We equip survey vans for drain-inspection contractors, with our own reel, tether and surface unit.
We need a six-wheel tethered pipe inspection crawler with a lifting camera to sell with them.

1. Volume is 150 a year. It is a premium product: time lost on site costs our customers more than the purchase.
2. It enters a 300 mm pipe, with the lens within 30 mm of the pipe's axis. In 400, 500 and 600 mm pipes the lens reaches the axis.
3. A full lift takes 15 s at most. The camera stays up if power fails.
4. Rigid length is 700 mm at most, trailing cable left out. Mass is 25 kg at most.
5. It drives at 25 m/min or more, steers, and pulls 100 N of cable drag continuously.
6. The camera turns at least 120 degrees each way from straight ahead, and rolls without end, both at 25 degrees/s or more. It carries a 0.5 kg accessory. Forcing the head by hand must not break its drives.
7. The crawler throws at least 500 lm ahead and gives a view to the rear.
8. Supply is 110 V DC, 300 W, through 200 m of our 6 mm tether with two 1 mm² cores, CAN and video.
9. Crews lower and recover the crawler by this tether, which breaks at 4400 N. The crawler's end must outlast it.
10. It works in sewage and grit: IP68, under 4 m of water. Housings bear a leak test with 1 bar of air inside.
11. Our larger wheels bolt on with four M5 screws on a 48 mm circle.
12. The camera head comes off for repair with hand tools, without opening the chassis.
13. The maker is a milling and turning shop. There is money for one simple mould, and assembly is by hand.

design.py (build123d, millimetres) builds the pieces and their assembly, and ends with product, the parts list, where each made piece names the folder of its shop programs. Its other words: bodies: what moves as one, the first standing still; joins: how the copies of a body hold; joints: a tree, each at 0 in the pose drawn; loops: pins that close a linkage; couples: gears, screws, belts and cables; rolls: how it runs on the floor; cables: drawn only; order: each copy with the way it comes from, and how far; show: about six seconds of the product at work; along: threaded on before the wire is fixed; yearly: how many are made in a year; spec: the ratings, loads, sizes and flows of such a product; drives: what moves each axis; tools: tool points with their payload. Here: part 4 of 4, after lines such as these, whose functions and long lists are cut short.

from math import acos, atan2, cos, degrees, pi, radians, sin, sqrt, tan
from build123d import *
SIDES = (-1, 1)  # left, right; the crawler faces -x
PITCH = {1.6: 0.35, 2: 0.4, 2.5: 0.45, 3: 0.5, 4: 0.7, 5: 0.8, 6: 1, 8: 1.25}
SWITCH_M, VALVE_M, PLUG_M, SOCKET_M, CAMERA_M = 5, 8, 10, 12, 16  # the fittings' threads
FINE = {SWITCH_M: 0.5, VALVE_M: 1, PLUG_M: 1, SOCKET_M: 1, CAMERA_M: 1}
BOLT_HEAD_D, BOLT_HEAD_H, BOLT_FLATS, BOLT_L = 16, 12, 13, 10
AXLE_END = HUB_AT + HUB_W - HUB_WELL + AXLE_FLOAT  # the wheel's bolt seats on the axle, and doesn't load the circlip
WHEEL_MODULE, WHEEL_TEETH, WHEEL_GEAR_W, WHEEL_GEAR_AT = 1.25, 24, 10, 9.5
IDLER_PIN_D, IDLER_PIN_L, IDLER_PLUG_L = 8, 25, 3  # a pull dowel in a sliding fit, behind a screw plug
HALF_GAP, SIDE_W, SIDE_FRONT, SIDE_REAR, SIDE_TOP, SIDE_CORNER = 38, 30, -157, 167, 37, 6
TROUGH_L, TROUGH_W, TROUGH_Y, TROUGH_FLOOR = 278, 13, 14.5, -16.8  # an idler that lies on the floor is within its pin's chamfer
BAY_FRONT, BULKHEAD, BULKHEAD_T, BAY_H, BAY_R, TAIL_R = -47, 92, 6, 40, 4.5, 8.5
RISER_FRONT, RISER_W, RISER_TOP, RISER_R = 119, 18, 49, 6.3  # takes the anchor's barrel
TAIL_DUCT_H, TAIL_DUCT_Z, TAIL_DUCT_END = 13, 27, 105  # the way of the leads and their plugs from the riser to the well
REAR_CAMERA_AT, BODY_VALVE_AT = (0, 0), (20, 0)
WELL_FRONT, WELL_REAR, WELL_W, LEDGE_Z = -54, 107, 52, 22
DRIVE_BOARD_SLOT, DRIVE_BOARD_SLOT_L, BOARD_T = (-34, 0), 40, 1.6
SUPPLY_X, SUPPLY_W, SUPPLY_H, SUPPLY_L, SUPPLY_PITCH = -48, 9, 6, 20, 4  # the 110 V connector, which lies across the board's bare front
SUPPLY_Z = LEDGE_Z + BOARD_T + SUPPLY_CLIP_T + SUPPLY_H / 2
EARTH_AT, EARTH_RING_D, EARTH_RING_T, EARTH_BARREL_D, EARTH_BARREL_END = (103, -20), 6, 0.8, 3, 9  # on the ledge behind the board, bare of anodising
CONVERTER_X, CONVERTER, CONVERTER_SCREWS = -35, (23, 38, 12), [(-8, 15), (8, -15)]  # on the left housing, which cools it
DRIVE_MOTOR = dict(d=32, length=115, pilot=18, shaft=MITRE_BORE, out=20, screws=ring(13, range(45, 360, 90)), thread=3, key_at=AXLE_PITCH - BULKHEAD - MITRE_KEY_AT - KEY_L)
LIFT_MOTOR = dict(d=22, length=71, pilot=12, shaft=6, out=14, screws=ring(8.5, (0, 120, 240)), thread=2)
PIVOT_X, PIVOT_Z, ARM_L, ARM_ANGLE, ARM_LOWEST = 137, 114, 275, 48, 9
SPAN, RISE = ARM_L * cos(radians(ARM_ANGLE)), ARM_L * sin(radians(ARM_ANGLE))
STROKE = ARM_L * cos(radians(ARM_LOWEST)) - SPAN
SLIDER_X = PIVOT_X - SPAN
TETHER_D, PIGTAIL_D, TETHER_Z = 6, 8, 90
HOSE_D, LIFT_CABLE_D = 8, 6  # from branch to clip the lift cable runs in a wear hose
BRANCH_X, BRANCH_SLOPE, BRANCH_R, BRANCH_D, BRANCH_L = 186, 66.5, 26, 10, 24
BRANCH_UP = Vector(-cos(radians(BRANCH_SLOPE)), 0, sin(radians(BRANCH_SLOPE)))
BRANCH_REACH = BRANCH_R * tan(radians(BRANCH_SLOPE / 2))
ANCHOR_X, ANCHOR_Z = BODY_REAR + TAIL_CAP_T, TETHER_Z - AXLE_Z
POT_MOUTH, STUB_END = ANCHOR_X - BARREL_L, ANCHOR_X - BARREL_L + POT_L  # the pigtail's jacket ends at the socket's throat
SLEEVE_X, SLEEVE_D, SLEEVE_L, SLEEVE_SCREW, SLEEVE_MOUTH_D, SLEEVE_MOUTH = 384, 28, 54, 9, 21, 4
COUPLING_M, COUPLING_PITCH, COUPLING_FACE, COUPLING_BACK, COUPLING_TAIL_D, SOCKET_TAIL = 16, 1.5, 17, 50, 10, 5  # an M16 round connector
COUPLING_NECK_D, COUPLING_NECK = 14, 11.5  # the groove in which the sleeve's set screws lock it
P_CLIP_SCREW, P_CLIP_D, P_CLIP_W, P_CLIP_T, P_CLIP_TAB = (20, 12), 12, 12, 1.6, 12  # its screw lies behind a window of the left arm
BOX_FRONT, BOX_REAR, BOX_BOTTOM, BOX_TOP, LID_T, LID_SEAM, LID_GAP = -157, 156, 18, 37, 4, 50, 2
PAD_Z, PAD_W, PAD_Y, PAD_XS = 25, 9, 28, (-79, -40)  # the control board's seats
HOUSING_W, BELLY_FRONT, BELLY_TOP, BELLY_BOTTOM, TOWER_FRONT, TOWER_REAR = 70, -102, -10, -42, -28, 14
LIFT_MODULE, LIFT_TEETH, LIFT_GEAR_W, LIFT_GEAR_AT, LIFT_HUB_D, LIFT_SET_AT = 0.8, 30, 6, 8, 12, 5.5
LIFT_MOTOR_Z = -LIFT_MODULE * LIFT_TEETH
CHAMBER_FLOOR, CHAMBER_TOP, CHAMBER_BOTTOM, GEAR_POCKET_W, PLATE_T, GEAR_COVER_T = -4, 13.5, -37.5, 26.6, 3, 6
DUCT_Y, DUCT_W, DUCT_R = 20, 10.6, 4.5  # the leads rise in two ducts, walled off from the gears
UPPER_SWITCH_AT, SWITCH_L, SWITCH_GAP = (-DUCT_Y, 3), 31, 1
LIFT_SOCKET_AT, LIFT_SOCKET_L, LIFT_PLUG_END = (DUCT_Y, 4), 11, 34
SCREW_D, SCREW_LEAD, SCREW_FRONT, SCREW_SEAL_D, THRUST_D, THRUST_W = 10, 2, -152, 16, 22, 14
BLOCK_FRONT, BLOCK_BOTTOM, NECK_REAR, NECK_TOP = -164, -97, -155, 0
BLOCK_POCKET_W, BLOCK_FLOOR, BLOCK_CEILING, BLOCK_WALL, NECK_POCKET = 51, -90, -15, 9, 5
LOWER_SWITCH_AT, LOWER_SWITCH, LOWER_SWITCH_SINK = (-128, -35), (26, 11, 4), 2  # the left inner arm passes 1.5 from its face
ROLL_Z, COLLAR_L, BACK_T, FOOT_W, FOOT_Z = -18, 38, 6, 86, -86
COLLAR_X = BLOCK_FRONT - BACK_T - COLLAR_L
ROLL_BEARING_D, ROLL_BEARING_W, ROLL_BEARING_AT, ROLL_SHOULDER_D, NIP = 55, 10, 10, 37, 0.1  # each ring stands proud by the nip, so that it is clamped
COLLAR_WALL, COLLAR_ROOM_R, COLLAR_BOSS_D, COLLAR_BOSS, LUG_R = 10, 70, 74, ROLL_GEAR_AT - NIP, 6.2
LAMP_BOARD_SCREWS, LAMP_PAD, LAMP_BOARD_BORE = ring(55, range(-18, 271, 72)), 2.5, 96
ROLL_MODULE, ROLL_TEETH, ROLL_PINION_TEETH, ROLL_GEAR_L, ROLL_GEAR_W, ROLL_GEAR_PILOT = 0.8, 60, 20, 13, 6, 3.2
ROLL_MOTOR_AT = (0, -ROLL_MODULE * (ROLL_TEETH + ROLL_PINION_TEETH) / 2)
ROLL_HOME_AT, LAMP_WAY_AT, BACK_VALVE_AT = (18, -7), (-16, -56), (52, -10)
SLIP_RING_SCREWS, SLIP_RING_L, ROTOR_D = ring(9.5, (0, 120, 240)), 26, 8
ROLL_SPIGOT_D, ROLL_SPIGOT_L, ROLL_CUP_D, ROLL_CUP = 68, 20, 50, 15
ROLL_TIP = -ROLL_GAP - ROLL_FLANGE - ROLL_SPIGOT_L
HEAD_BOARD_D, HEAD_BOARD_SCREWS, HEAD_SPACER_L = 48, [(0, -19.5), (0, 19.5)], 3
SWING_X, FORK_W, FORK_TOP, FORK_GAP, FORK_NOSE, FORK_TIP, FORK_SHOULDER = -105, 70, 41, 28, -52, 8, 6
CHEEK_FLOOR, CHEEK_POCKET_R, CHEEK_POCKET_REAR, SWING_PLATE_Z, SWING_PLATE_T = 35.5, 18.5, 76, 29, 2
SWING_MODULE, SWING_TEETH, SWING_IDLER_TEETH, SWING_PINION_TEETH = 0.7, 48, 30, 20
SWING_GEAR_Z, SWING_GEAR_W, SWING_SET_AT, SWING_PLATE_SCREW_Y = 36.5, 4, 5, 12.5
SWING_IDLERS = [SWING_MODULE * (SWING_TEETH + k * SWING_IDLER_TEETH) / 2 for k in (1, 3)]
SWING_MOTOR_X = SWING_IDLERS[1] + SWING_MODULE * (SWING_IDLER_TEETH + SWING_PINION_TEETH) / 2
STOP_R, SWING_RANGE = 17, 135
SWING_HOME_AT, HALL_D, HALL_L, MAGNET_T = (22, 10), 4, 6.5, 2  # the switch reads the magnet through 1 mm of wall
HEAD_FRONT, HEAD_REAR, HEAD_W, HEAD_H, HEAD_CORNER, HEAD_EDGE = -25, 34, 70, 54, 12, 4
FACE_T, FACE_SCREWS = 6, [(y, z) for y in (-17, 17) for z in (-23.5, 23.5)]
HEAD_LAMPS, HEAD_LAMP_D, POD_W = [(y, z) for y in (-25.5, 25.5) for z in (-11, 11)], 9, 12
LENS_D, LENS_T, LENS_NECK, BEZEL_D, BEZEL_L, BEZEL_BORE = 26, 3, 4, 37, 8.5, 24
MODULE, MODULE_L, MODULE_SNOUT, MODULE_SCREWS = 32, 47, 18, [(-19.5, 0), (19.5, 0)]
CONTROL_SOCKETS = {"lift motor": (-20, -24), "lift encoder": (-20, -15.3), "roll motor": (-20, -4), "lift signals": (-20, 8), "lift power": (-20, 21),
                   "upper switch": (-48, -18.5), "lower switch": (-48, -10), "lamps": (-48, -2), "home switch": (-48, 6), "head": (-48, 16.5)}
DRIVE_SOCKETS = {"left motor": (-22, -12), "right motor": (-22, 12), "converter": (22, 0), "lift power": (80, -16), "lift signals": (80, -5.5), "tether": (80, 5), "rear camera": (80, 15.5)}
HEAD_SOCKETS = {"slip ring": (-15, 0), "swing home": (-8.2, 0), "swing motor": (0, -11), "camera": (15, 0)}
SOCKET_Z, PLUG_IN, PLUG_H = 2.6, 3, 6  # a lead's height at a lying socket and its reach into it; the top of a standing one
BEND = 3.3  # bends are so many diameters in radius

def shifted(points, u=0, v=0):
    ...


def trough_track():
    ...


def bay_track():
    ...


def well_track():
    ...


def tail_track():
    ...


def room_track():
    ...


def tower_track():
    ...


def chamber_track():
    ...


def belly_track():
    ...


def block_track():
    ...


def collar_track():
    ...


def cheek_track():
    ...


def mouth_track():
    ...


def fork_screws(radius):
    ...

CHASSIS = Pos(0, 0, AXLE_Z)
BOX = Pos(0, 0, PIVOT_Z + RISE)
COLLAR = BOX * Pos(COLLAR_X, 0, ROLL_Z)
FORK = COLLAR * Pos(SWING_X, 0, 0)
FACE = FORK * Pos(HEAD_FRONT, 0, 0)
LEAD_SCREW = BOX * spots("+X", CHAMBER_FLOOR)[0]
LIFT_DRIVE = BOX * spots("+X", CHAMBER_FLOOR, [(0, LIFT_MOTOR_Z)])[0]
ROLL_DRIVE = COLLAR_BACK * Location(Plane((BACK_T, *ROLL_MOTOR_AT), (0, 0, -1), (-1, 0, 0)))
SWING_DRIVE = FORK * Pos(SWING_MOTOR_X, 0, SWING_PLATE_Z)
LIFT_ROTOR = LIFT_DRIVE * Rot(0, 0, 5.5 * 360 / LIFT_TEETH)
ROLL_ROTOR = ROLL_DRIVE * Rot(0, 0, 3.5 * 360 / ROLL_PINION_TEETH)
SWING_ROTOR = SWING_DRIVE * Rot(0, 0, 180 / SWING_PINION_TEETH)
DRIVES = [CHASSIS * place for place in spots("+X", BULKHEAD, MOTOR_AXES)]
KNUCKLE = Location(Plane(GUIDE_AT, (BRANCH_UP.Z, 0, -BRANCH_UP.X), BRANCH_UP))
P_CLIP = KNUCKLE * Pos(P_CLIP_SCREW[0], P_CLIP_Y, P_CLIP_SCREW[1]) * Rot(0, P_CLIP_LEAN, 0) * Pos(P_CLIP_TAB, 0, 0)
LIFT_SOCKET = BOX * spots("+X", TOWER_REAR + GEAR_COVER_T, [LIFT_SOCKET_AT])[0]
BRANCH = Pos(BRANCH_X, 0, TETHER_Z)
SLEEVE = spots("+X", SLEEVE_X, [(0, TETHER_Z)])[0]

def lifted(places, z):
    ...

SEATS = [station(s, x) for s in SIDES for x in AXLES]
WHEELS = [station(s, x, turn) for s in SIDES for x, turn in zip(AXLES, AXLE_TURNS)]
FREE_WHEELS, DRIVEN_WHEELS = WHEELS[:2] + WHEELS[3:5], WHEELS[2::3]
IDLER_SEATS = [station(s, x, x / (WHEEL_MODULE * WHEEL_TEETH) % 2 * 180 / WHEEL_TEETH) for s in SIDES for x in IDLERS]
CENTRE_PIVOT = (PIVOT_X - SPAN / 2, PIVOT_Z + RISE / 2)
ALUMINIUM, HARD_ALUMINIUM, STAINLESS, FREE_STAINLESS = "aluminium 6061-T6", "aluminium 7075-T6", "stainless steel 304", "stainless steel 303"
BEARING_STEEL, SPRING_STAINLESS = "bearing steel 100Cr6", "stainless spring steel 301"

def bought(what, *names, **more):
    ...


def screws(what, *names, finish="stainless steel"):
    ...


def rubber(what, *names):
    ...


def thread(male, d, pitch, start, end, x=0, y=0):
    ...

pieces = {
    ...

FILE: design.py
    **bought("ball bearing 6704 20x27x4", "Swing bearing cone", "Swing bearing cup", material=BEARING_STEEL, finish="steel", grams=2.9),
    **bought("needle bearing HK0812, 8x12x12", "Idler bearing", material=BEARING_STEEL, finish="steel", grams=3.3),
    **bought("pull dowel DIN 7979 8x25, hardened and ground", "Idler pin", material=BEARING_STEEL, finish="steel"),
    **bought("screw plug M10x1x3 with hexagon socket", "Idler plug", material=STAINLESS, finish="stainless steel", threads=[thread(True, PLUG_M, FINE[PLUG_M], 0, -IDLER_PLUG_L)]),
    **bought("tolerance ring 10x4, slips at 0.7 N m", "Roll clutch ring", material=SPRING_STAINLESS, finish="stainless steel", flexible=True),
    **bought("tolerance ring 6x3, slips at 0.45 N m", "Swing clutch ring", material=SPRING_STAINLESS, finish="stainless steel", flexible=True),
    **bought("flanged bronze bush 8x10x6", "Outer bush", "Inner bush", material="phosphor bronze", finish="bronze"),
    **bought("acetal spacer 8.2x14x5.5", "Shaft spacer", material="acetal (POM)", finish="white plastic"),
    **bought("parallel key DIN 6885 A 4x4x10", "Gear key", "Wheel key", material=STAINLESS, finish="stainless steel"),
    **bought("parallel key DIN 6885 A 3x3x10", "Mitre key", material="steel C45", finish="steel"),
    **bought("circlip DIN 471 12x1", "Axle clip", material=SPRING_STAINLESS, finish="stainless steel", flexible=True),
    **bought("snap ring SW 10 without lugs, 10x1", "Roll clutch clip", material="spring steel", finish="blackened steel", flexible=True),
    **rubber("rotary shaft seal 12x24x7 NBR, double lip, pressure type", "Axle seal"),
    **rubber("rotary shaft seal 10x16x4 NBR, double lip, pressure type", "Screw seal"),
    **rubber("rotary shaft seal 40x50x5 NBR, double lip, pressure type", "Roll seal"),
    **rubber("rotary shaft seal 16x22x3 NBR, double lip, pressure type", "Trunnion seal"),
    **rubber("ORING 31x1.5", "Cartridge seal"),
    **rubber("ORING 63x1.5", "Hub seal"),
    **rubber("ORING 21x1.5", "Lens seal"),
    **rubber("ORING 15x1.5", "Anchor seal"),
    **rubber("ORING 12x1", "Nose seal"),
    **rubber("ORING 7.5x1.5", "Jacket seal"),
    **rubber("scraper ring for Tr10x2, 14x3", "Scraper"),
    **rubber("push-in cable grommet 6x10x6", "Cable grommet"),
    **rubber("slit rubber bush 8x16x4", "Rotor bush"),
    **{name: rubber(f"O-ring NBR, cord {cord}, {track().face().outer_wire().length:.0f} round", name)[name] for name, track, cord in (
        ("Bay seal", bay_track, 2), ("Tail seal", tail_track, 2), ("Cover seal", well_track, 2), ("Trough seal", trough_track, 2), ("Lid seal", room_track, 2),
        ("Tower seal", tower_track, 1.5), ("Chamber seal", chamber_track, 1.5), ("Belly seal", belly_track, 1.5), ("Block seal", block_track, 1.5),
        ("Collar seal", collar_track, 1.5), ("Cheek seal", cheek_track, 1.5), ("Face seal", mouth_track, 1.5))},
    **screws("pull dowel DIN 7979 8x24, stainless", "Crossbar pin"),
    **screws("ISO2338 4x10", "Housing dowel", "Collar dowel", "Swing idler pin"),
    **screws("ISO2338 3x10", "Stop pin", "Roll gear dowel"),
    **screws("ISO4762 M5x35", "Tie screw"),
    **screws("ISO4762 M5x25", "Anchor screw"),
    **screws("ISO4762 M3x16", "Belly screw", "Converter screw", "Roll gear screw"),
    **screws("ISO4762 M3x8", "Plate screw"),
    **screws("ISO4762 M2.5x8", "Face screw"),
    **screws("ISO4762 M2.5x6", "Cheek screw", "Swing plate screw"),
    **screws("ISO4762 M2x10", "Roll motor screw"),
    **screws("ISO4762 M2x6", "Lift motor screw", "Slip ring screw", "Module screw"),
    **screws("ISO4762 M1.6x10", "Bezel screw"),
    **screws("ISO4762 M1.6x5", "Swing motor screw"),
    **screws("ISO10642 M4x16", "Strip screw", "Nose screw", finish="black"),
    **screws("ISO10642 M4x12", "Shaft screw", "Centre screw", "Guide shaft screw"),
    **screws("ISO10642 M4x10", "Lid screw", "Tower screw", finish="black"),
    **screws("ISO10642 M4x8", "Slider screw"),
    **screws("ISO10642 M3x16", "Fork screw", finish="black"),
    **screws("ISO10642 M3x12", "Tail screw", "Gear cover screw", "Back screw", "Collar screw", "Carrier screw"),
    **screws("ISO10642 M3x10", "Drive motor screw", "Nut screw", "Rail screw", "Rear lid screw", "Retainer screw"),
    **screws("ISO10642 M3x10", "Cover screw", "Seam screw", "Small lid screw", finish="black"),
    **screws("ISO10642 M3x8", "Cartridge screw", finish="black"),
    **screws("ISO7380 M5x12", "Wheel screw", finish="black"),
    **screws("ISO7380 M4x8", "Clip screw", "Slider washer screw"),
    **screws("ISO7380 M3x10", "Head board screw"),
    **screws("ISO7380 M3x5", "Earth screw"),
    **screws("ISO7380 M3x6", "Drive board screw", "Lamp board screw"),
    **screws("ISO7380 M3x5", "Control board screw"),
    **screws("ISO4026 M5x12", "Knuckle screw"),
    **screws("ISO4026 M5x10", "Loop screw"),
    **screws("ISO4026 M4x6", "Sleeve screw"),
    **screws("ISO4026 M3x4", "Trunnion screw"),
    **screws("ISO4026 M3x3", "Mitre screw", "Lift gear screw", "Roll pinion screw"),
    **screws("ISO4026 M2x3", "Swing pinion screw"),
    **screws("ISO7040 M6", "Thrust nut"),
    **screws("large washer 5.3x20x1.5", "Wheel washer", finish="black"),
    **screws("large washer 4.3x16x1.5", "Slider washer"),
    **bought("spacer 3.2x6x3", "Head board spacer", material="brass C360", finish="brass"),
    **bought("P-clip DIN 3016, 8 mm, rubber-lined", "Cable clip", material=STAINLESS, finish="stainless steel", grams=4),
    **bought("moulded branch for 8 mm aramid cable, IP68", "Cable branch", material="TPU", finish="light grey rubber", grams=6),
    **bought("epoxy socketing resin for aramid cable", "Anchor resin", material="resin", finish="#b08a4a plastic"),
    **bought("in-line connector, keyed and latched, 2 poles, 250 V 7 A", "Supply socket", "Supply plug", material="PA6", finish="white plastic", grams=1),
    **bought("self-adhesive clip 9x6", "Supply clip", material="PA6", finish="white plastic", flexible=True),
    **bought("cable socket M16x1.5 with aramid anchor, 7 poles and earth, 125 V 5 A, IP68", "Tether socket", material=STAINLESS, finish="stainless steel", grams=18,
             threads=[thread(True, COUPLING_M, COUPLING_PITCH, COUPLING_FACE, COUPLING_NECK)]),
    **bought("keyed cable plug with aramid anchor, 7 poles and earth, 125 V 5 A, IP68", "Tether plug", material=STAINLESS, finish="black", grams=32),
    **bought("panel socket M12x1, Y-coded, 2 poles 6 A and 4 signals, IP68", "Lift socket", material=STAINLESS, finish="stainless steel", grams=11,
             threads=[thread(True, SOCKET_M, FINE[SOCKET_M], 0, -GEAR_COVER_T), thread(True, SOCKET_M, FINE[SOCKET_M], LIFT_SOCKET_L, 3)]),
    **bought("moulded cable plug M12x1, Y-coded, 2 poles 6 A and 4 signals, IP68", "Lift plug", finish="black plastic", grams=14, threads=[thread(False, SOCKET_M, FINE[SOCKET_M], 4, LIFT_SOCKET_L)]),
    **bought("fill valve M8x1 with cap", "Fill valve", material=STAINLESS, finish="stainless steel", grams=9, threads=[thread(True, VALVE_M, FINE[VALVE_M], 0, -5)]),
    **bought("rear camera M16x1 with LED ring, 24 V 1 W, IP68", "Rear camera", material=STAINLESS, finish="black", grams=28, threads=[thread(True, CAMERA_M, FINE[CAMERA_M], 0, -24)]),
    **bought("inductive proximity switch M5x0.5, range 1.5 mm, 24 V, IP68", "Proximity switch", material=STAINLESS, finish="stainless steel", grams=5, threads=[thread(True, SWITCH_M, FINE[SWITCH_M], 0, SWITCH_L)]),
    **bought("lock nut M5x0.5", "Switch nut", material=STAINLESS, finish="stainless steel", threads=[thread(False, SWITCH_M, FINE[SWITCH_M], 2.5, 0)]),
    **bought("flat inductive proximity switch 26x11x4, range 3 mm on all metals, two-wire, 24 V, IP68", "Flat switch", finish="black plastic", grams=4),
    **bought("toothed crimp ring terminal M3, 1 mm2, tinned", "Earth terminal", material="brass C360", finish="steel"),
    **bought("Hall switch 4x6.5, potted, 3.3 V", "Hall switch", finish="black plastic", grams=0.4),
    **bought("MAGNET 4x2", "Home magnet", finish="nickel"),
    **bought("isolating DC/DC converter 38x23x12, 70 to 140 V in, 24 V 300 W out, limits its current", "Converter", finish="black", grams=35),
    **bought("capsule slip ring 12.5 mm, 6 ways, 2 A", "Slip ring", "Slip ring rotor", finish="black plastic", grams=5),
    **bought("zoom camera module 10x, autofocus, 24 V 3 W", "Zoom module", finish="black plastic", grams=85),
    **bought("sealed LED lamp 9 mm, 6 V 1 W", "Head lamp", finish="#d8c8c0 plastic", grams=1.5),
    **bought("glass disc 13.9x2", "Lamp window", material="glass", finish="clear"),
    **bought("TIR collimator lens 12 mm, 30 degrees", "Lamp lens", material="PC", finish="clear"),
    **bought("self-adhesive thermal pad 20x10x3, 3 W/mK", "Thermal pad", material="silicone", finish="grey rubber"),
    **bought("sapphire window 26x3", "Lens window", material="glass", finish="clear", grams=6.3),
}
pieces["Wheel bolt"]["threads"] = [thread(True, 5, PITCH[5], -2, -BOLT_L)]
pieces["Axle"]["threads"] = [thread(False, 5, PITCH[5], AXLE_END, AXLE_END - 11.5)]


def each(name, *numbers):
    """Copies by number; one number alone counts from the first."""
    return [f"{name}-{n}" for n in (numbers if len(numbers) > 1 else range(1, numbers[0] + 1))]


def one(*names):
    return [f"{name}-1" for name in names]


def nth(n, *names):
    return [f"{name}-{n}" for name in names]


def batch(name, n, size):
    """The nth set of so many copies."""
    return [f"{name}-{k}" for k in range((n - 1) * size + 1, n * size + 1)]


HANDS = ("left", "right")
HOUSINGS = one("Left housing", "Right housing")
WHEEL_NAMES = [f"{hand} {place}" for hand in HANDS for place in ("front wheel", "middle wheel", "drive")]
AXLE_COPIES = ["Axle-1", "Axle-2", "Drive axle-1", "Axle-3", "Axle-4", "Drive axle-2"]
WHEEL_ENDS = [["Wheel bolt-1"], ["Wheel bolt-2"], nth(1, "Wheel washer", "Wheel screw"), ["Wheel bolt-3"], ["Wheel bolt-4"], nth(2, "Wheel washer", "Wheel screw")]

# The sliders turn freely on their pins, and each is listed with its pin
bodies = {
    "chassis": ["Centre body-1"],
    "coupling": [*one("Tether socket", "Tether plug", "Sleeve"), *each("Sleeve screw", 2)],
    **{name: [AXLE_COPIES[k], *WHEEL_ENDS[k], *nth(k + 1, "Axle gear", "Gear key", "Inner bearing cone", "Outer bearing cone", "Axle clip", "Wheel key", "Wheel hub", "Tyre"),
              *(nth(k // 3 + 1, "Mitre gear", "Mitre key", "Mitre screw") if k % 3 == 2 else [])] for k, name in enumerate(WHEEL_NAMES)},
    **{f"idler {n}": nth(n, "Idler gear", "Idler bearing") for n in range(1, 13)},
    **{f"{hand} rotor": [*nth(n, "Drive motor shaft", "Pinion bearing cone"), *nth(n + 2, "Mitre gear", "Mitre key")] for n, hand in enumerate(HANDS, 1)},
    "outer arms": [*each("Outer arm", 2), *each("Outer bush", 4), *each("Centre pin", 2), *each("Centre screw", 2)],
    "inner arms": [*each("Inner arm", 2), *each("Inner bush", 4), *each("Slider pin", 2), *each("Slider screw", 2), *each("Slider", 1, 3), *each("Guide shaft screw", 2),
                   *each("Slider washer", 2), *each("Slider washer screw", 2), *one("Guide shaft", "Knuckle", "Knuckle screw", "Cable clip", "Clip screw")],
    "box": [*one("Upper box", "Left upper rail", "Right upper rail", "Upper shaft", "Front lid", "Rear lid", "Lid seal", "Control board", "Lift housing", "Tower seal", "Screw seal", "Lift motor plate",
                 "Lift motor", "Gear cover", "Chamber seal", "Lift socket", "Lift plug", "Roll housing", "Belly seal", "Flat switch", "Collar back", "Block seal", "Roll motor", "Slip ring", "Collar",
                 "Collar seal", "Lamp board", "Roll seal", "Roll bearing cup", "Retainer", "Cable grommet"), "Fill valve-2", *each("Shaft screw", 2, 4),
            *[copy for name, count in (("Shaft spacer", 2), ("Rail screw", 24), ("Lid screw", 12), ("Seam screw", 8), ("Rear lid screw", 4), ("Small lid screw", 4), ("Control board screw", 4), ("Tower screw", 4),
                                       ("Thrust bearing cup", 2), ("Plate screw", 2), ("Lift motor screw", 3), ("Proximity switch", 2), ("Switch nut", 2), ("Gear cover screw", 6), ("Belly screw", 2), ("Nose screw", 2),
                                       ("Back screw", 6), ("Roll motor screw", 3), ("Slip ring screw", 3), ("Collar dowel", 2), ("Collar screw", 7), ("Lamp window", 8),
                                       ("Lamp lens", 8), ("Thermal pad", 8), ("Lamp board screw", 5), ("Retainer screw", 8)) for copy in each(name, count)]],
    "crossbar": [*one("Crossbar", "Lead nut"), *each("Crossbar pin", 2), *each("Nut screw", 2), *each("Scraper", 2), *each("Slider", 2, 4)],
    "lead screw": [*one("Lead screw", "Lift gear", "Lift gear screw", "Thrust nut"), *each("Thrust bearing cone", 2)],
    "lift rotor": [*one("Lift motor shaft", "Lift pinion"), "Lift gear screw-2"],
    "roll rotor": one("Roll motor shaft", "Roll clutch hub", "Roll clutch ring", "Roll clutch clip", "Roll pinion", "Roll pinion screw"),
    "fork": [*one("Fork", "Roll hub", "Roll bearing cone", "Roll gear", "Roll gear dowel", "Hub seal", "Rotor bush", "Slip ring rotor", "Head board", "Swing motor plate", "Swing motor", "Stop pin", "Hall switch"),
             *each("Roll gear screw", 6), *each("Fork screw", 4), *each("Cheek screw", 10),
             *[copy for name in ("Trunnion seal", "Head board spacer", "Head board screw", "Cheek cover", "Cheek seal", "Swing plate screw", "Swing motor screw", "Swing idler pin", "Swing bearing cup") for copy in each(name, 2)]],
    "swing rotor": one("Swing motor shaft", "Swing clutch hub", "Swing clutch ring", "Swing pinion", "Swing pinion screw"),
    **{f"swing idler {n}": [f"Swing idler-{n}"] for n in (1, 2)},
    "head": [*one("Camera body", "Trunnion", "Swing gear", "Face plate", "Face seal", "Zoom module", "Lens seal", "Lens window", "Bezel", "Home magnet"),
             *[copy for name in ("Swing bearing cone", "Trunnion screw", "Nose seal", "Module screw") for copy in each(name, 2)],
             *[copy for name in ("Face screw", "Head lamp", "Bezel screw") for copy in each(name, 4)]],
}

joins = [
    *[[f"Idler bearing-{n}", f"Idler gear-{n}", "press"] for n in range(1, 13)],
    *[join for n, axle_copy in enumerate(AXLE_COPIES, 1) for join in (
        [f"Inner bearing cone-{n}", axle_copy, "press"], [f"Outer bearing cone-{n}", axle_copy, "press"], [f"Axle clip-{n}", axle_copy, "snap"],
        [f"Outer bearing cup-{n}", f"Cartridge-{n}", "press"], [f"Axle seal-{n}", f"Cartridge-{n}", "press"],
        [f"Tyre-{n}", f"Wheel hub-{n}", "overmould"])],
    *[[dowel, "Centre body-1", "press"] for dowel in each("Housing dowel", 4)],
    *[[f"{arm} bush-{n}", f"{arm} arm-{(n + 1) // 2}", "press"] for arm in ("Outer", "Inner") for n in range(1, 5)],
    *[join for n in (1, 2) for join in (
        [f"Crossbar pin-{n}", "Crossbar-1", "press"], [f"Collar dowel-{n}", "Collar-1", "press"], [f"Swing idler pin-{n}", "Fork-1", "press"],
        [f"Pinion bearing cone-{n}", f"Mitre gear-{n + 2}", "press"], [f"Trunnion seal-{n}", "Fork-1", "press"])],
    *[[f"{axis} clutch ring-1", f"{axis} {part}-1", "press"] for axis in ("Roll", "Swing") for part in ("clutch hub", "pinion")],
    ["Swing bearing cone-1", "Trunnion-1", "press"], ["Swing bearing cone-2", "Swing gear-1", "press"], ["Stop pin-1", "Fork-1", "press"],
    ["Screw seal-1", "Lift housing-1", "press"], ["Roll seal-1", "Collar-1", "press"], ["Roll clutch clip-1", "Roll clutch hub-1", "snap"],
    ["Cable grommet-1", "Collar back-1", "press"], ["Scraper-1", "Lead nut-1", "press"], ["Scraper-2", "Crossbar-1", "press"],
    ["Roll gear dowel-1", "Roll hub-1", "press"], ["Rotor bush-1", "Roll hub-1", "press"], ["Slip ring rotor-1", "Rotor bush-1", "press"],
    ["Supply clip-1", "Drive board-1", "glue"], ["Supply plug-1", "Supply clip-1", "snap"], ["Anchor resin-1", "Tether anchor-1", "glue"], ["Anchor resin-1", "Cable branch-1", "glue"],
    ["Cable branch-1", "Tether anchor-1", "glue"], ["Flat switch-1", "Roll housing-1", "glue"], ["Hall switch-1", "Fork-1", "glue"], ["Home magnet-1", "Camera body-1", "glue"],
    *[[copy, "Collar-1", "glue"] for name in ("Lamp window", "Thermal pad") for copy in each(name, 8)],
    *[[lamp, "Face plate-1", "glue"] for lamp in each("Head lamp", 4)],
]

X, Y, Z = Vector(1, 0, 0), Vector(0, 1, 0), Vector(0, 0, 1)


def hinge(name, carrier, at, axis, moves=None, **more):
    return {"name": name, "type": "hinge", "on": carrier, "moves": moves or name, "at": at.position if isinstance(at, Location) else at, "axis": axis, **more}


joints = [
    *[hinge(name, "chassis", place, -Y) for name, place in zip(WHEEL_NAMES, lifted(SEATS, TROUGH_Y))],
    *[hinge(f"idler {n}", "chassis", place, -Y) for n, place in enumerate(lifted(IDLER_SEATS, TROUGH_Y), 1)],
    *[hinge(f"{hand} rotor", "chassis", place, X) for hand, place in zip(HANDS, DRIVES)],
    hinge("lower pivot", "chassis", (PIVOT_X, 0, PIVOT_Z), Y, "outer arms"),
    hinge("centre pivot", "outer arms", (CENTRE_PIVOT[0], 0, CENTRE_PIVOT[1]), Y, "inner arms"),
    hinge("upper pivot", "inner arms", (PIVOT_X, 0, PIVOT_Z + RISE), Y, "box"),
    {"name": "lift", "type": "slide", "on": "box", "moves": "crossbar", "at": (SLIDER_X, 0, PIVOT_Z + RISE), "axis": X, "range": [-STROKE, 0]},
    hinge("lead screw", "box", LEAD_SCREW, X),
    hinge("lift rotor", "box", LIFT_DRIVE, X),
    hinge("camera roll", "box", COLLAR * Pos(ROLL_BEARING_AT + ROLL_BEARING_W / 2, 0, 0), X, "fork"),
    hinge("roll rotor", "box", ROLL_DRIVE, X),
    hinge("swing", "fork", FORK, Z, "head", range=[-SWING_RANGE, SWING_RANGE]),
    *[hinge(f"swing idler {n}", "fork", FORK * Pos(x, 0, SWING_GEAR_Z), Z) for n, x in enumerate(SWING_IDLERS, 1)],
    hinge("swing rotor", "fork", SWING_DRIVE, Z),
    # The coupling is made off on the pigtail, and trails on it.
    {"name": "pigtail", "type": "ball", "on": "chassis", "moves": "coupling", "at": (SLEEVE_X - SOCKET_TAIL, 0, TETHER_Z), "axis": X, "slack": True},
]


def geared(*train):
    """Couples along a row of (joint, gear, teeth); each follows the one before."""
    return [{"follows": b[0], "drive": a[0], "ratio": -a[2] / b[2], "between": [b[1], a[1]]} for a, b in zip(train, train[1:])]


def wheel_train(k):
    """One side's nine gears, from the driven axle forward."""
    axle = lambda n: (WHEEL_NAMES[3 * k + n], f"Axle gear-{3 * k + n + 1}", WHEEL_TEETH)
    idlers = lambda *ns: [(f"idler {6 * k + n}", f"Idler gear-{6 * k + n}", WHEEL_TEETH) for n in ns]
    return geared(axle(2), *idlers(6, 5, 4), axle(1), *idlers(3, 2, 1), axle(0))


couples = [
    *wheel_train(0), *wheel_train(1),
    *[{"follows": f"{hand} rotor", "drive": f"{hand} drive", "ratio": -s, "between": [f"Mitre gear-{n + 2}", f"Mitre gear-{n}"]} for n, (hand, s) in enumerate(zip(HANDS, SIDES), 1)],
    {"follows": "lead screw", "drive": "lift", "ratio": -360 / SCREW_LEAD, "between": one("Lead screw", "Lead nut"), "unit": True},
    *geared(("lead screw", "Lift gear-1", LIFT_TEETH), ("lift rotor", "Lift pinion-1", LIFT_TEETH)),
    *geared(("camera roll", "Roll gear-1", ROLL_TEETH), ("roll rotor", "Roll pinion-1", ROLL_PINION_TEETH)),
    *geared(("swing", "Swing gear-1", SWING_TEETH), *[(f"swing idler {n}", f"Swing idler-{n}", SWING_IDLER_TEETH) for n in (1, 2)], ("swing rotor", "Swing pinion-1", SWING_PINION_TEETH)),
]


def put(names, way=None, travel=30, **more):
    return {"put": names if isinstance(names, list) else [names], **({"from": way, "travel": travel} if way else {}), **more}


def group(name, *steps):
    return {"group": name, "steps": list(steps)}


def axle_steps(n):
    """The outer bearing is pressed on its axle first, then by its outer ring into the cartridge; the whole goes into the side housing as one."""
    out = Y * SIDES[(n - 1) // 3]
    return [
        group(f"axle {n}", put(f"Cartridge-{n}"), put(f"Cartridge seal-{n}", -out), put(f"Axle seal-{n}", -out),
              group(f"axle with bearing {n}", put(AXLE_COPIES[n - 1]), put(nth(n, "Outer bearing cone", "Outer bearing cup"), out, 40)),
              put(f"@axle with bearing {n}", -out, 60), put(f"Gear key-{n}", WHEELS[n - 1].x_axis.direction), put(f"Axle gear-{n}", -out, 40),
              put(nth(n, "Inner bearing cone", "Inner bearing cup"), -out), put(f"Axle clip-{n}", out)),
        put(f"@axle {n}", out, 60), put(batch("Cartridge screw", n, 4), out)]

def side_steps(k):
    out, idlers, key_way = Y * SIDES[k], range(6 * k + 1, 6 * k + 7), DRIVEN_WHEELS[k].x_axis.direction
    steps = [step for n in idlers for step in (
        group(f"idler {n}", put(f"Idler gear-{n}"), put(f"Idler bearing-{n}", out)), put(f"@idler {n}", path=[X * 3, Z * 70]), put(f"Idler pin-{n}", out, 40), put(f"Idler plug-{n}", out))]
    converter = [put("Converter-1", Y), put(each("Converter screw", 2), Y)] if k == 0 else []
    return [
        group(f"{HANDS[k]} side", put(HOUSINGS[k]), *steps, *[step for n in range(3 * k + 1, 3 * k + 4) for step in axle_steps(n)],
              put(f"Mitre key-{k + 1}", key_way), put(f"Mitre gear-{k + 1}", -out), put(f"Mitre screw-{k + 1}", key_way), *converter),
        put(f"Bay seal-{k + 1}", out), put(batch("Housing dowel", k + 1, 2), out), put(f"@{HANDS[k]} side", out, 40), put(batch("Tie screw", k + 1, 5), out, 45)]


def wheel_steps(n):
    out = Y * SIDES[(n - 1) // 3]
    return [put(f"Wheel key-{n}", out), group(f"wheel {n}", put(f"Wheel hub-{n}"), put(f"Tyre-{n}", out)), put(f"@wheel {n}", out, 40), *[put(end, out) for end in WHEEL_ENDS[n - 1]]]


lift_drive = group(
    "lift drive", put("Lift housing-1"), put("Screw seal-1", X, 50), *[put(nth(n, "Thrust bearing cone", "Thrust bearing cup"), X, 50) for n in (1, 2)], put("Proximity switch-1", X, 60), put("Switch nut-1", -X),
    group("crossbar", put(one("Lead screw", "Lead nut")), put("Crossbar-1", X, 80), put(each("Nut screw", 2), -X), put("Scraper-1", -X, 100), put("Scraper-2", X, 70),
          put("Crossbar pin-1", -Y), put("Crossbar pin-2", Y)), put("@crossbar", -X, 130),
    group("lift motor", put(one("Lift motor", "Lift motor shaft")), put("Lift motor plate-1", X), put(each("Lift motor screw", 3), X), put("Lift pinion-1", X), put("Lift gear screw-2", LIFT_ROTOR.x_axis.direction)),
    put("@lift motor", X, 100), put(each("Plate screw", 2), X), put("Lift gear-1", X), put("Thrust nut-1", X), put("Lift gear screw-1", Z),
    put("Belly seal-1", -X), put("Roll housing-1", -X, 60), put(each("Belly screw", 2), -X, 80), put("Flat switch-1", -Y),
    put("Tower seal-1", Z), put("Upper box-1", Z, 40), put(each("Tower screw", 4), Z), put(each("Nose screw", 2), -X))

collar_back = group(
    "collar back", put("Collar back-1"), put(one("Roll motor", "Roll motor shaft"), X), put(each("Roll motor screw", 3), -X),
    group("roll clutch", put("Roll clutch hub-1"), put("Roll clutch ring-1", -X), put("Roll pinion-1", -X), put("Roll clutch clip-1", -X)), put("@roll clutch", -X), put("Roll pinion screw-1", ROLL_ROTOR.x_axis.direction),
    put(one("Slip ring", "Slip ring rotor"), X, 50), put(each("Slip ring screw", 3), X), put(nth(2, "Proximity switch", "Fill valve") + ["Cable grommet-1"], X), put("Switch nut-2", X))

collar = group(
    "collar", put("Collar-1"), put(each("Lamp lens", 8), -X), put(each("Lamp window", 8), -X), put(each("Thermal pad", 8), X, 40),
    put("Lamp board-1", X, 40), put(each("Lamp board screw", 5), X, 40), put("Roll seal-1", X, 50),
    put(one("Roll bearing cone", "Roll bearing cup"), X, 40), put("Retainer-1", X), put(each("Retainer screw", 8), X),
    group("roll hub", put("Roll hub-1"), put("Roll gear dowel-1", X), put("Hub seal-1", -X)), put("@roll hub", -X, 50),
    put("Roll gear-1", X), put(each("Roll gear screw", 6), X), put(each("Collar dowel", 2), X), put("Collar seal-1", X))

camera = group(
    "camera", put("Fork-1"), put("Hall switch-1", -Z), put("Trunnion seal-1", -Z), put("Trunnion seal-2", Z),
    group("head", put("Camera body-1"), put("Home magnet-1", -Z), put("Face seal-1", -X),
          group("face", put("Face plate-1"), put(each("Head lamp", 4), -X), put("Lens seal-1", -X), put("Lens window-1", -X), put("Bezel-1", -X), put(each("Bezel screw", 4), -X),
                put("Zoom module-1", X), put(each("Module screw", 2), X, 60)),
          put("@face", -X, 70), put(each("Face screw", 4), -X)),
    put("@head", -X, 110),
    *[step for n, name, out in ((1, "Trunnion", -Z), (2, "Swing gear", Z)) for step in (
        group(f"trunnion {n}", put(f"{name}-1"), put(nth(n, "Swing bearing cone", "Swing bearing cup"), -out), put(f"Nose seal-{n}", -out)), put(f"@trunnion {n}", out))],
    put(each("Trunnion screw", 2), -Y, 40), put("Stop pin-1", -Z),
    group("swing motor", put(one("Swing motor", "Swing motor shaft")), put("Swing motor plate-1", Z), put(each("Swing motor screw", 2), Z),
          group("swing clutch", put("Swing clutch hub-1"), put("Swing clutch ring-1", Z), put("Swing pinion-1", Z)), put("@swing clutch", Z), put("Swing pinion screw-1", SWING_ROTOR.x_axis.direction)),
    put("@swing motor", Z, 70), put(each("Swing plate screw", 2), Z), put(each("Swing idler pin", 2), Z), put("Swing idler-1", Z), put("Swing idler-2", Z),
    *[put(names, Z * s) for n, s in enumerate(SIDES, 1) for names in (f"Cheek seal-{n}", f"Cheek cover-{n}", batch("Cheek screw", n, 5))])


def arm_steps(arm, n, ways):
    return [put(f"{arm} arm-{n}"), *[put(bush, way) for bush, way in zip(batch(f"{arm} bush", n, 2), ways)]]


inner_frame = group(
    "inner frame", put("Guide shaft-1"), put("Knuckle-1", Y, 70), put("Knuckle screw-1", -KNUCKLE.x_axis.direction),
    *[step for n, out in ((1, -Y), (2, Y)) for step in (
        group(f"inner arm {n}", *arm_steps("Inner", n, (out, out)), put(f"Slider pin-{n}", out), put(f"Slider screw-{n}", -out), put(f"Centre pin-{n}", -out)),
        put(f"@inner arm {n}", out), put(f"Guide shaft screw-{n}", out), *([put("Upper shaft-1", Y)] if n == 1 else []))])

# All leads are drawn through with their plugs on: the slip ring's through hub and head board, the others through the belly and up the ducts while these are open.
lift = group(
    "lift", lift_drive, put("@lift drive"), put("Block seal-1", -X), collar_back, put("@collar back", -X, 70), put(each("Back screw", 6), -X), collar, put("@collar", -X, 50), put(each("Collar screw", 7), X, 20),
    put("Rotor bush-1", -X, 50), put(each("Head board spacer", 2), -X), put("Head board-1", -X), put(each("Head board screw", 2), -X),
    put("Chamber seal-1", X), group("gear cover", put("Gear cover-1"), put("Lift socket-1", X)), put("@gear cover", path=[X * 10, -Z * 70]), put(each("Gear cover screw", 6), X, 150),
    group("outer arm 1", *arm_steps("Outer", 1, (-Y, Y))), put("@outer arm 1", -Y), inner_frame, put("@inner frame", Y, 120), put("Centre screw-1", -Y), put("Lower shaft-1", Y),
    group("outer arm 2", *arm_steps("Outer", 2, (Y, -Y))), put("@outer arm 2", Y), put("Centre screw-2", Y),
    *[put(names, out) for n, out, hand in ((1, -Y, "Left"), (2, Y, "Right")) for names in (
        [f"Shaft spacer-{n}", *batch("Slider", n, 2)], one(f"{hand} upper rail", f"{hand} lower rail"), batch("Shaft screw", n, 2) + batch("Rail screw", n, 12),
        f"Slider washer-{n}", f"Slider washer screw-{n}")])

order = [
    put("Centre body-1"),
    *[step for n, s in enumerate(SIDES, 1) for step in (
        group(f"drive motor {n}", put(nth(n, "Drive motor", "Drive motor shaft")), put(f"Mitre key-{n + 2}", Z)), put(f"@drive motor {n}", path=[-X * (DRIVE_MOTOR["out"] + 0.5), Y * s * 50]))],
    put(each("Drive motor screw", 8), X, 80), put("Pinion carrier-1", X, 80), put(each("Carrier screw", 2), X, 80),
    *[step for n in (1, 2) for step in (group(f"pinion {n}", put(f"Mitre gear-{n + 2}"), put(nth(n, "Pinion bearing cone", "Pinion bearing cup"), -X)), put(f"@pinion {n}", X, 80))],
    *side_steps(0), *side_steps(1),
    put("Tail seal-1", X), put("Tail cap-1", X), put(each("Tail screw", 4), X), put(one("Rear camera", "Fill valve"), X),
    group("anchor", put("Tether anchor-1"), put("Anchor seal-1", -X), put("Jacket seal-1", X), put("Cable branch-1", X), put("Anchor resin-1", in_place="poured")), put("@anchor", X, 40), put(each("Anchor screw", 2), X),
    put("Earth terminal-1", Z), put("Earth screw-1", Z), put("Drive board-1", Z), put(each("Drive board screw", 4), Z), put("Supply clip-1", Z), put(one("Supply socket", "Supply plug"), Z),
    put("Cover seal-1", Z), put("Body cover-1", Z), put(each("Cover screw", 10), Z),
    put(each("Trough seal", 2), Z), put(each("Top strip", 2), Z),
    lift, put("@lift", Z, 60), *[put(each("Strip screw", *range(n, 11, 2)), path=[Z * 60, Y * s * 70]) for n, s in enumerate(SIDES, 1)], put(each("Strip screw", 11, 12), path=[Z * 45, X * 80]),
    put("Cable clip-1", KNUCKLE.x_axis.direction, 80), put("Clip screw-1", -Y, 50), put("Lift plug-1", path=[X * 12, -Z * 32, Y * 80]),
    put("Control board-1", Z), put(each("Control board screw", 4), Z), put("Lid seal-1", Z), put(one("Front lid", "Rear lid"), Z),
    put(each("Lid screw", 12) + each("Seam screw", 8) + each("Rear lid screw", 4) + each("Small lid screw", 4), Z),
    camera, put("@camera", -X, 40), *[put(screw, place.z_axis.direction) for screw, place in zip(each("Fork screw", 4), fork_screws(1))],
    # The sleeve is threaded on the tether before its plug is made off
    put("Tether socket-1", X), group("tether end", put("Sleeve-1"), put("Tether plug-1", -X, 65)), put("@tether end", X), put("Sleeve screw-1", Y), put("Sleeve screw-2", -Y),
    put("Front loop-1", -X), put("Loop screw-1", -Y), put("Loop screw-2", Y),
    *[step for n in range(1, 7) for step in wheel_steps(n)],
]


def laid(body, frame, d, *corners):
    """Points along straights that are joined by bends."""
    corners = [(frame * Pos(*corner)).position for corner in corners]
    ways = [(b - a).normalized() for a, b in zip(corners, corners[1:])]
    points = [[body, corners[0], ways[0]]]
    for corner, before, after in zip(corners[1:], ways, ways[1:]):
        reach = BEND * d * tan(radians(before.get_angle(after)) / 2)
        points += [[body, corner - before * reach, before], [body, corner + after * reach, after]]
    return points + [[body, corners[-1], ways[-1]]]


def cable(d, finish, *legs):
    return {"d": d, "finish": finish + " rubber", "through": [point for body, frame, *corners in legs for point in laid(body, frame, d, *corners)]}


def lift_cable():
    """One unbroken cable in two runs. In its wear hose it bows out between the arms as they sink; bare, above the clip, it turns in a free loop under the rear lid."""
    up, end = P_CLIP.z_axis.direction, (LIFT_SOCKET * Pos(0, 0, LIFT_PLUG_END)).position
    below, clip, above = (["inner arms", P_CLIP.position + up * k * P_CLIP_W / 2, up] for k in (-1, 0, 1))
    loop = Bezier(above[1], above[1] + up * LIFT_LOOP_ENDS[0], *[(BOX * Pos(*p)).position for p in LIFT_LOOP], end + X * LIFT_LOOP_ENDS[1], end)
    return [{"d": HOSE_D, "finish": "light grey rubber", "through": [["chassis", BRANCH.position + BRANCH_UP * BRANCH_REACH, BRANCH_UP], below, clip]},
            {"d": LIFT_CABLE_D, "finish": "light grey rubber", "through": [clip, above, *[["box", loop @ t, loop % t] for t in (0.3, 0.45, 0.6, 0.8, 1)]]}]


def up_the_tower(socket, d, colour, x, y, z, *start, beside=0):
    """A lead that runs at y and z into a duct, rises there at x, and goes to its socket on the control board; to the second row, over the first."""
    u, v = CONTROL_SOCKETS[socket]
    v, mouth, top = v + beside, PAD_Z + BOARD_T + SOCKET_Z, BOX_TOP - 2.5
    over = [(x, y, top), (u + 26, v, top), (u + 16, v, top)] if u < PAD_XS[1] else [(x, y, mouth)]
    return cable(d, colour, ("box", BOX, *start, (x, y, z), *over, (u + 5, v, mouth), (u - PLUG_IN, v, mouth)))


def plugged(socket, facing, beside=0):
    """A lead's last straight, into a socket of the drive board."""
    x, y = DRIVE_SOCKETS[socket]
    return (x + facing * 10, y + beside, ON_DRIVE_BOARD), (x - facing * PLUG_IN, y + beside, ON_DRIVE_BOARD)


def from_anchor(d, colour, y, z, *end):
    """A lead that leaves the anchor's resin, goes down the riser and through the duct into the well; y and z count from their axes."""
    duct = TAIL_DUCT_Z + z
    return cable(d, colour, ("chassis", CHASSIS, (POT_MOUTH, y, ANCHOR_Z + z), (POT_MOUTH - 5.5, y, ANCHOR_Z + z), (RISER_FRONT + 1.5, y, duct), (WELL_REAR - 4, y, duct), *end))


def to_converter(x, y, z):
    """A lead's way down through the drive board's slot."""
    return (x, y, z), (x, CONVERTER[2] - HALF_GAP, z)


def supply_cores(colour, s):
    """One pole of the 110 V: from the anchor along the well's right wall to the connector, and from there to the converter."""
    x, lane, down = SUPPLY_X - s * SUPPLY_PITCH / 2, WELL_W / 2 - 3 + s, 2.5 - DRIVE_BOARD_SLOT_L / 2 - s
    return [from_anchor(POWER_CORE, colour, 2.8 + s, 3.4, (WELL_REAR - 24, lane, OVER_SOCKETS), (SLOT_X + 10, lane, OVER_SOCKETS), (SLOT_X - 3, lane, SUPPLY_Z), (x, lane, SUPPLY_Z), (x, SUPPLY_L / 2, SUPPLY_Z)),
            cable(POWER_CORE, colour, ("chassis", CHASSIS, (x, -SUPPLY_L / 2, SUPPLY_Z), (x, down, SUPPLY_Z), (SLOT_X + 0.5, down, SUPPLY_Z), *to_converter(SLOT_X + 0.5, down, 7 + 2 * s)))]


WALL, ON_DRIVE_BOARD, ON_HEAD_BOARD = BELLY_FRONT - BLOCK_WALL, LEDGE_Z + BOARD_T + SOCKET_Z, ROLL_TIP + ROLL_CUP - HEAD_SPACER_L - BOARD_T - PLUG_H
ROLL_MOTOR_Z, MOTOR_END, HEAD_PLUG = ROLL_Z + ROLL_MOTOR_AT[1], BULKHEAD - DRIVE_MOTOR["length"], ON_HEAD_BOARD - SWING_X
SLOT_X, OVER_SOCKETS = DRIVE_BOARD_SLOT[0], SIDE_TOP - 5.5
LIFT_LOOP, LIFT_LOOP_ENDS = [(144, -19, 35), (98, 42, 52)], (32, 37)  # the poles of its curve
POWER_CORE, LIFT_CORE, FINE_CORE = 1.8, 1.6, 0.8  # 1, 0.75 and 0.14 mm2 in ETFE
SWITCH_CORES = [("brown", -FINE_CORE), ("black", 0), ("blue", FINE_CORE)]  # supply, output and ground, side by side
PAIR_AND_SIGNALS = [(FINE_CORE, "red", 1.2), (1.5, "grey", 0), (FINE_CORE, "black", -1.2)]

# Rails and drivers
# 110 V DC, 3.7 A, isolated: from the surface unit, which holds the 5 A fuse, an insulation monitor, the end of the CAN bus, and the latching stop button that cuts every drive.
# The tether's screen is the protective conductor: it bonds the chassis to the surface unit's earth, so that the monitor trips on the first fault.
# The 110 V cores reach the converter by a connector of their own, over the drive board; its live half has the socket contacts.
# The coupling's seven poles: 110 V, CAN and video, two each, and their ground. The converter isolates, so this core carries no load and both ends of the bus stand at one level.
# The five signal cores enter the drive board by 250 V blockers, with clamp diodes behind them.
# 200 m of tether with two 1 mm2 cores are 7.2 ohm: with every drive at its peak and all lamps on, 11.7 A at 24 V, the converter takes 306 W at 84 V.
# 24 V, 12.5 A: from the converter to the drive board by two cores a pole. Its fuses: lift cable 4 A, rear camera 0.5 A.
# On by the lift cable to the control board, 3 A at the peak. Its fuses: slip ring and head 1 A, collar lamps 0.5 A, switches 0.25 A.
# 3.3 V, 0.5 A: a step-down converter on each of these boards, for controller, CAN transceiver, sensors and encoders. A watchdog opens the bridges when the bus falls silent.
# Drive motors, 2.2 A rated and 4.4 A peak each: one bridge each on the drive board; two power cores and an encoder lead each.
# Lift motor, 1.1 A and 1.7 A, and roll motor, 0.2 A and 0.4 A: one bridge each on the control board, which chops at that peak; a lead for the lift motor, one for its encoder, one for the roll motor with its.
# Swing motor, 0.1 A and 0.2 A: such a bridge on the head board; two power cores and an encoder lead. No axis has a brake: the lead screw locks itself.
# The clutches slip at 2.1 N m on the roll axis and 1.1 N m on the swing axis; after a slip each axis finds its home switch again.
# Upper, lower and roll home switches: 24 V inputs of the control board, by three cores (the lower switch by two). Swing home: the Hall switch, by three cores to the head board.
# Air pressure and moisture: sensors on the drive board for the chassis, on the control board for box and camera. Roll, pitch and the 24 V rail are measured on the drive board.
# Collar lamps, 0.28 A: a low-side switch on the control board, and two constant-current drivers of 0.23 A on the lamp board; about 570 lm leave the lenses.
# Head lamps, 0.2 A: a low-side switch on the head board, by the head's power lead.
# The four head lamps are in series at a terminal strip, which is drawn as part of the zoom module
# No two sockets of a board with unlike pins take the same plug: they differ in series (Micro-Fit, PH, GH, SH, Pico-Clasp) or in poles.
# Video: the zoom module's pair goes by the head's signal lead, the slip ring and the lift cable; a relay on the drive board puts it or the rear camera's on the tether.
cables = [
    cable(TETHER_D, "light grey", ("coupling", SLEEVE, (0, 0, SLEEVE_L + 60), (0, 0, SLEEVE_L + 4))),
    {"d": PIGTAIL_D, "finish": "light grey rubber", "through": [["chassis", (BRANCH_X + BRANCH_L, 0, TETHER_Z), X], ["coupling", (SLEEVE_X - SOCKET_TAIL, 0, TETHER_Z), X]]},
    *lift_cable(),
    *supply_cores("brown", -1), *supply_cores("blue", 1),
    from_anchor(POWER_CORE, "green and yellow", -2, -2.4, (EARTH_AT[0], EARTH_AT[1] + EARTH_BARREL_END, LEDGE_Z + EARTH_BARREL_D / 2)),
    from_anchor(3, "blue", 2.6, 0.8, *plugged("tether", 1)),
    from_anchor(3, "grey", -1.2, 0.8, *plugged("lift signals", 1)),
    *[from_anchor(LIFT_CORE, colour, -4, 0.6 + 0.9 * s, *plugged("lift power", 1, 1.5 * s)) for s, colour in zip(SIDES, ("black", "red"))],
    *[cable(POWER_CORE, colour, ("chassis", CHASSIS, *plugged("converter", -1, y)[::-1], (2, y, OVER_SOCKETS), (SLOT_X, y, OVER_SOCKETS), *to_converter(SLOT_X, y, -10 - y)))
      for y, colour in ((4.5, "black"), (1.5, "black"), (-1.5, "red"), (-4.5, "red"))],
    *[cable(d, colour, ("chassis", CHASSIS, (MOTOR_END, y + k, 0), (SLOT_X - 1, y + k, 0), (SLOT_X - 1, y + k, ON_DRIVE_BOARD), plugged(socket, -1, k)[1]))
      for socket, (x, y) in DRIVE_SOCKETS.items() if "motor" in socket for d, colour, k in ((POWER_CORE, "red", 2.4), (2.5, "grey", 0), (POWER_CORE, "black", -2.4))],
    cable(2, "blue", ("chassis", CHASSIS, (ANCHOR_X - 24, *REAR_CAMERA_AT), (RISER_FRONT + 10, *REAR_CAMERA_AT), (RISER_FRONT + 10, 3.8, TAIL_DUCT_Z - 2.2), (WELL_REAR - 4, 3.8, TAIL_DUCT_Z - 2.2), *plugged("rear camera", 1))),
    up_the_tower("lift signals", 3, "grey", 4, DUCT_Y - 0.5, LIFT_SOCKET_AT[1], (TOWER_REAR, DUCT_Y - 0.5, LIFT_SOCKET_AT[1])),
    *[up_the_tower("lift power", LIFT_CORE, colour, 3.6 + 0.9 * s, DUCT_Y + 2.3, LIFT_SOCKET_AT[1] + s, (TOWER_REAR, DUCT_Y + 2.3, LIFT_SOCKET_AT[1] + s), beside=1.5 * s) for s, colour in zip(SIDES, ("black", "red"))],
    up_the_tower("head", 2.5, "black", 2, 17.5, -30, (BLOCK_FRONT + 1.5, 0, ROLL_Z), (BLOCK_FRONT + 12, 0, ROLL_Z), (WALL - 20, 17.5, -30)),
    *[up_the_tower("home switch", FINE_CORE, colour, 0, 21.5 + k, -33, (WALL - 32, 18 + k, -25), (WALL - 26, 18 + k, -25), (WALL - 14, 21.5 + k, -33), beside=k) for colour, k in SWITCH_CORES],
    *[up_the_tower(socket, 2, colour, 4.5, -22.2 - k, -30.5, (CHAMBER_FLOOR - LIFT_MOTOR["length"], k, LIFT_MOTOR_Z), (WALL - 10 - k, k, LIFT_MOTOR_Z), (WALL - 10 - k, -22.2 - k, -30.5))
      for socket, colour, k in (("lift motor", "black", 1.1), ("lift encoder", "grey", -1.1))],
    up_the_tower("roll motor", 2.5, "black", 4.5, -18.5, -33.3, (WALL - 11, -10, ROLL_MOTOR_Z), (WALL - 11, -18.5, ROLL_MOTOR_Z), (WALL - 11, -18.5, -33.3)),
    up_the_tower("lamps", 1.5, "yellow", 6.4, -20.2, -34.8, (COLLAR_X + COLLAR_WALL + LAMP_PAD + BOARD_T + PLUG_H, LAMP_WAY_AT[0], ROLL_Z + LAMP_WAY_AT[1]),
                 (BLOCK_FRONT + 14, LAMP_WAY_AT[0], ROLL_Z + LAMP_WAY_AT[1]), (BLOCK_FRONT + 14, -20.2, -34.8)),
    *[up_the_tower("lower switch", 1, colour, 1.5 + 0.6 * s, -17.5, -27.7 - 0.6 * s, (x, LOWER_SWITCH_SINK - HOUSING_W / 2, LOWER_SWITCH_AT[1]), (x, -17.5, LOWER_SWITCH_AT[1]), (x, -17.5, -27.7 - 0.6 * s), beside=0.6 * s)
      for s, colour in zip(SIDES, ("brown", "blue")) for x in [LOWER_SWITCH_AT[0] + 0.6 * s]],
    *[up_the_tower("upper switch", FINE_CORE, colour, 0, *at, (CHAMBER_FLOOR - 1.5, *at), beside=k) for colour, k in SWITCH_CORES for at in shifted([UPPER_SWITCH_AT], k)],
    *[cable(d, colour, ("fork", COLLAR, (COLLAR_L + BACK_T - SLIP_RING_L - 11.5, 0, k), (ON_HEAD_BOARD - 7, 0, k), (ON_HEAD_BOARD - 7, 15, k), (ON_HEAD_BOARD, 15, k))) for d, colour, k in PAIR_AND_SIGNALS],
    *[cable(d, colour, ("fork", FORK * Pos(0, k, 0), (SWING_MOTOR_X + 7, *HEAD_SOCKETS["swing motor"]), (HEAD_PLUG, *HEAD_SOCKETS["swing motor"]))) for d, colour, k in PAIR_AND_SIGNALS],
    *[cable(FINE_CORE, colour, ("fork", FORK * Pos(0, k, 0), (*SWING_HOME_AT, -CHEEK_FLOOR), (*SWING_HOME_AT, -39.8), (SWING_MOTOR_X, 2.6, -39.8), (SWING_MOTOR_X, 2.6, -23), (76, 8.5, -23), (76, 8.5, 0),
                                (HEAD_PLUG, -HEAD_SOCKETS["swing home"][0], 0))) for colour, k in SWITCH_CORES],
    *[cable(1.2, colour,
            ("fork", FORK * Pos(0, k, 0), (HEAD_PLUG, -15, 0), (76, -12, 0), (76, -10, -23), (SWING_MOTOR_X, 0, -23), (SWING_MOTOR_X, 0, -39.5), (0, 0, -39.5), (0, 0, -34)),
            ("head", FORK * Pos(0, k, 0), (0, 0, -22), (0, 0, -17), (27, 0, -17), (27, 0, -8), (HEAD_FRONT + MODULE_L, 0, -8))) for colour, k in (("orange", -0.7), ("blue", 0.7))],
    *[cable(1, colour, ("head", FACE, (8 - FACE_T - LENS_NECK, y, z + k), (6, y, z + k), (6, MODULE / 2 * y / abs(y), z + k))) for y, z in HEAD_LAMPS for colour, k in (("red", 0.6), ("black", -0.6))],
]

product = {
    "name": "Pipe inspection crawler with lift camera",
    "yearly": 150,
    "pieces": pieces,
    "bodies": bodies,
    "joins": joins,
    "joints": joints,
    "loops": [
        {"between": ["outer arms", "crossbar"], "at": (SLIDER_X, 0, PIVOT_Z + RISE), "axis": Y},
        {"between": ["chassis", "inner arms"], "type": "slot", "at": (SLIDER_X, 0, PIVOT_Z), "axis": Y, "along": X}],
    "couples": couples,
    "rolls": {"along": -X, "wheels": [[name, f"Tyre-{n}"] for n, name in enumerate(WHEEL_NAMES, 1)], "driven_by": "left drive"},
    "drives": [
        *[{"joint": f"{hand} drive", "by": nth(n, "Drive motor", "Drive motor shaft"), "rated": 3, "peak": 6, "speed": 600} for n, hand in enumerate(HANDS, 1)],
        {"joint": "lift", "by": one("Lift motor", "Lift motor shaft"), "rated": 600, "peak": 900, "speed": 8},
        {"joint": "camera roll", "by": one("Roll motor", "Roll motor shaft"), "rated": 1, "peak": 1.8, "speed": 30},
        {"joint": "swing", "by": one("Swing motor", "Swing motor shaft"), "rated": 0.6, "peak": 0.9, "speed": 30}],
    "tools": [{"on": "Bezel-1", "at": (FACE * Pos(-FACE_T - BEZEL_L, 0, 0)).position, "payload_kg": 0.5}],  # an allowance for a clip-on laser projector
    "cables": cables,
    "order": order,
    "show": [
        {"move": {"lift": -STROKE}, "seconds": 1.3},
        {"move": {"left drive": 360, "right drive": 360}, "seconds": 1.4},
        {"move": {"lift": 0}, "seconds": 1.3},
        {"light": True, "move": {"swing": 80}, "seconds": 0.7},
        {"move": {"camera roll": 360}, "seconds": 1.8, "steady": True},
        {"move": {"swing": 0}, "seconds": 0.6}],
    # The pull is the tether's breaking load. It ends at the anchor, 90 above the floor, so the wheels slip before the front ones lift.
    "spec": {"grams": 19500, "volts": 110, "watts": 300, "ip": 68,
             "loads": [*[{"on": name, "newtons": 4400, "way": X} for name in one("Tether anchor", "Anchor resin")], *[{"in": name, "bar": 1} for name in one("Centre body", "Collar", "Camera body")]],
             "mates": [["Wheel hub-1", "PCD 48"]]},
}
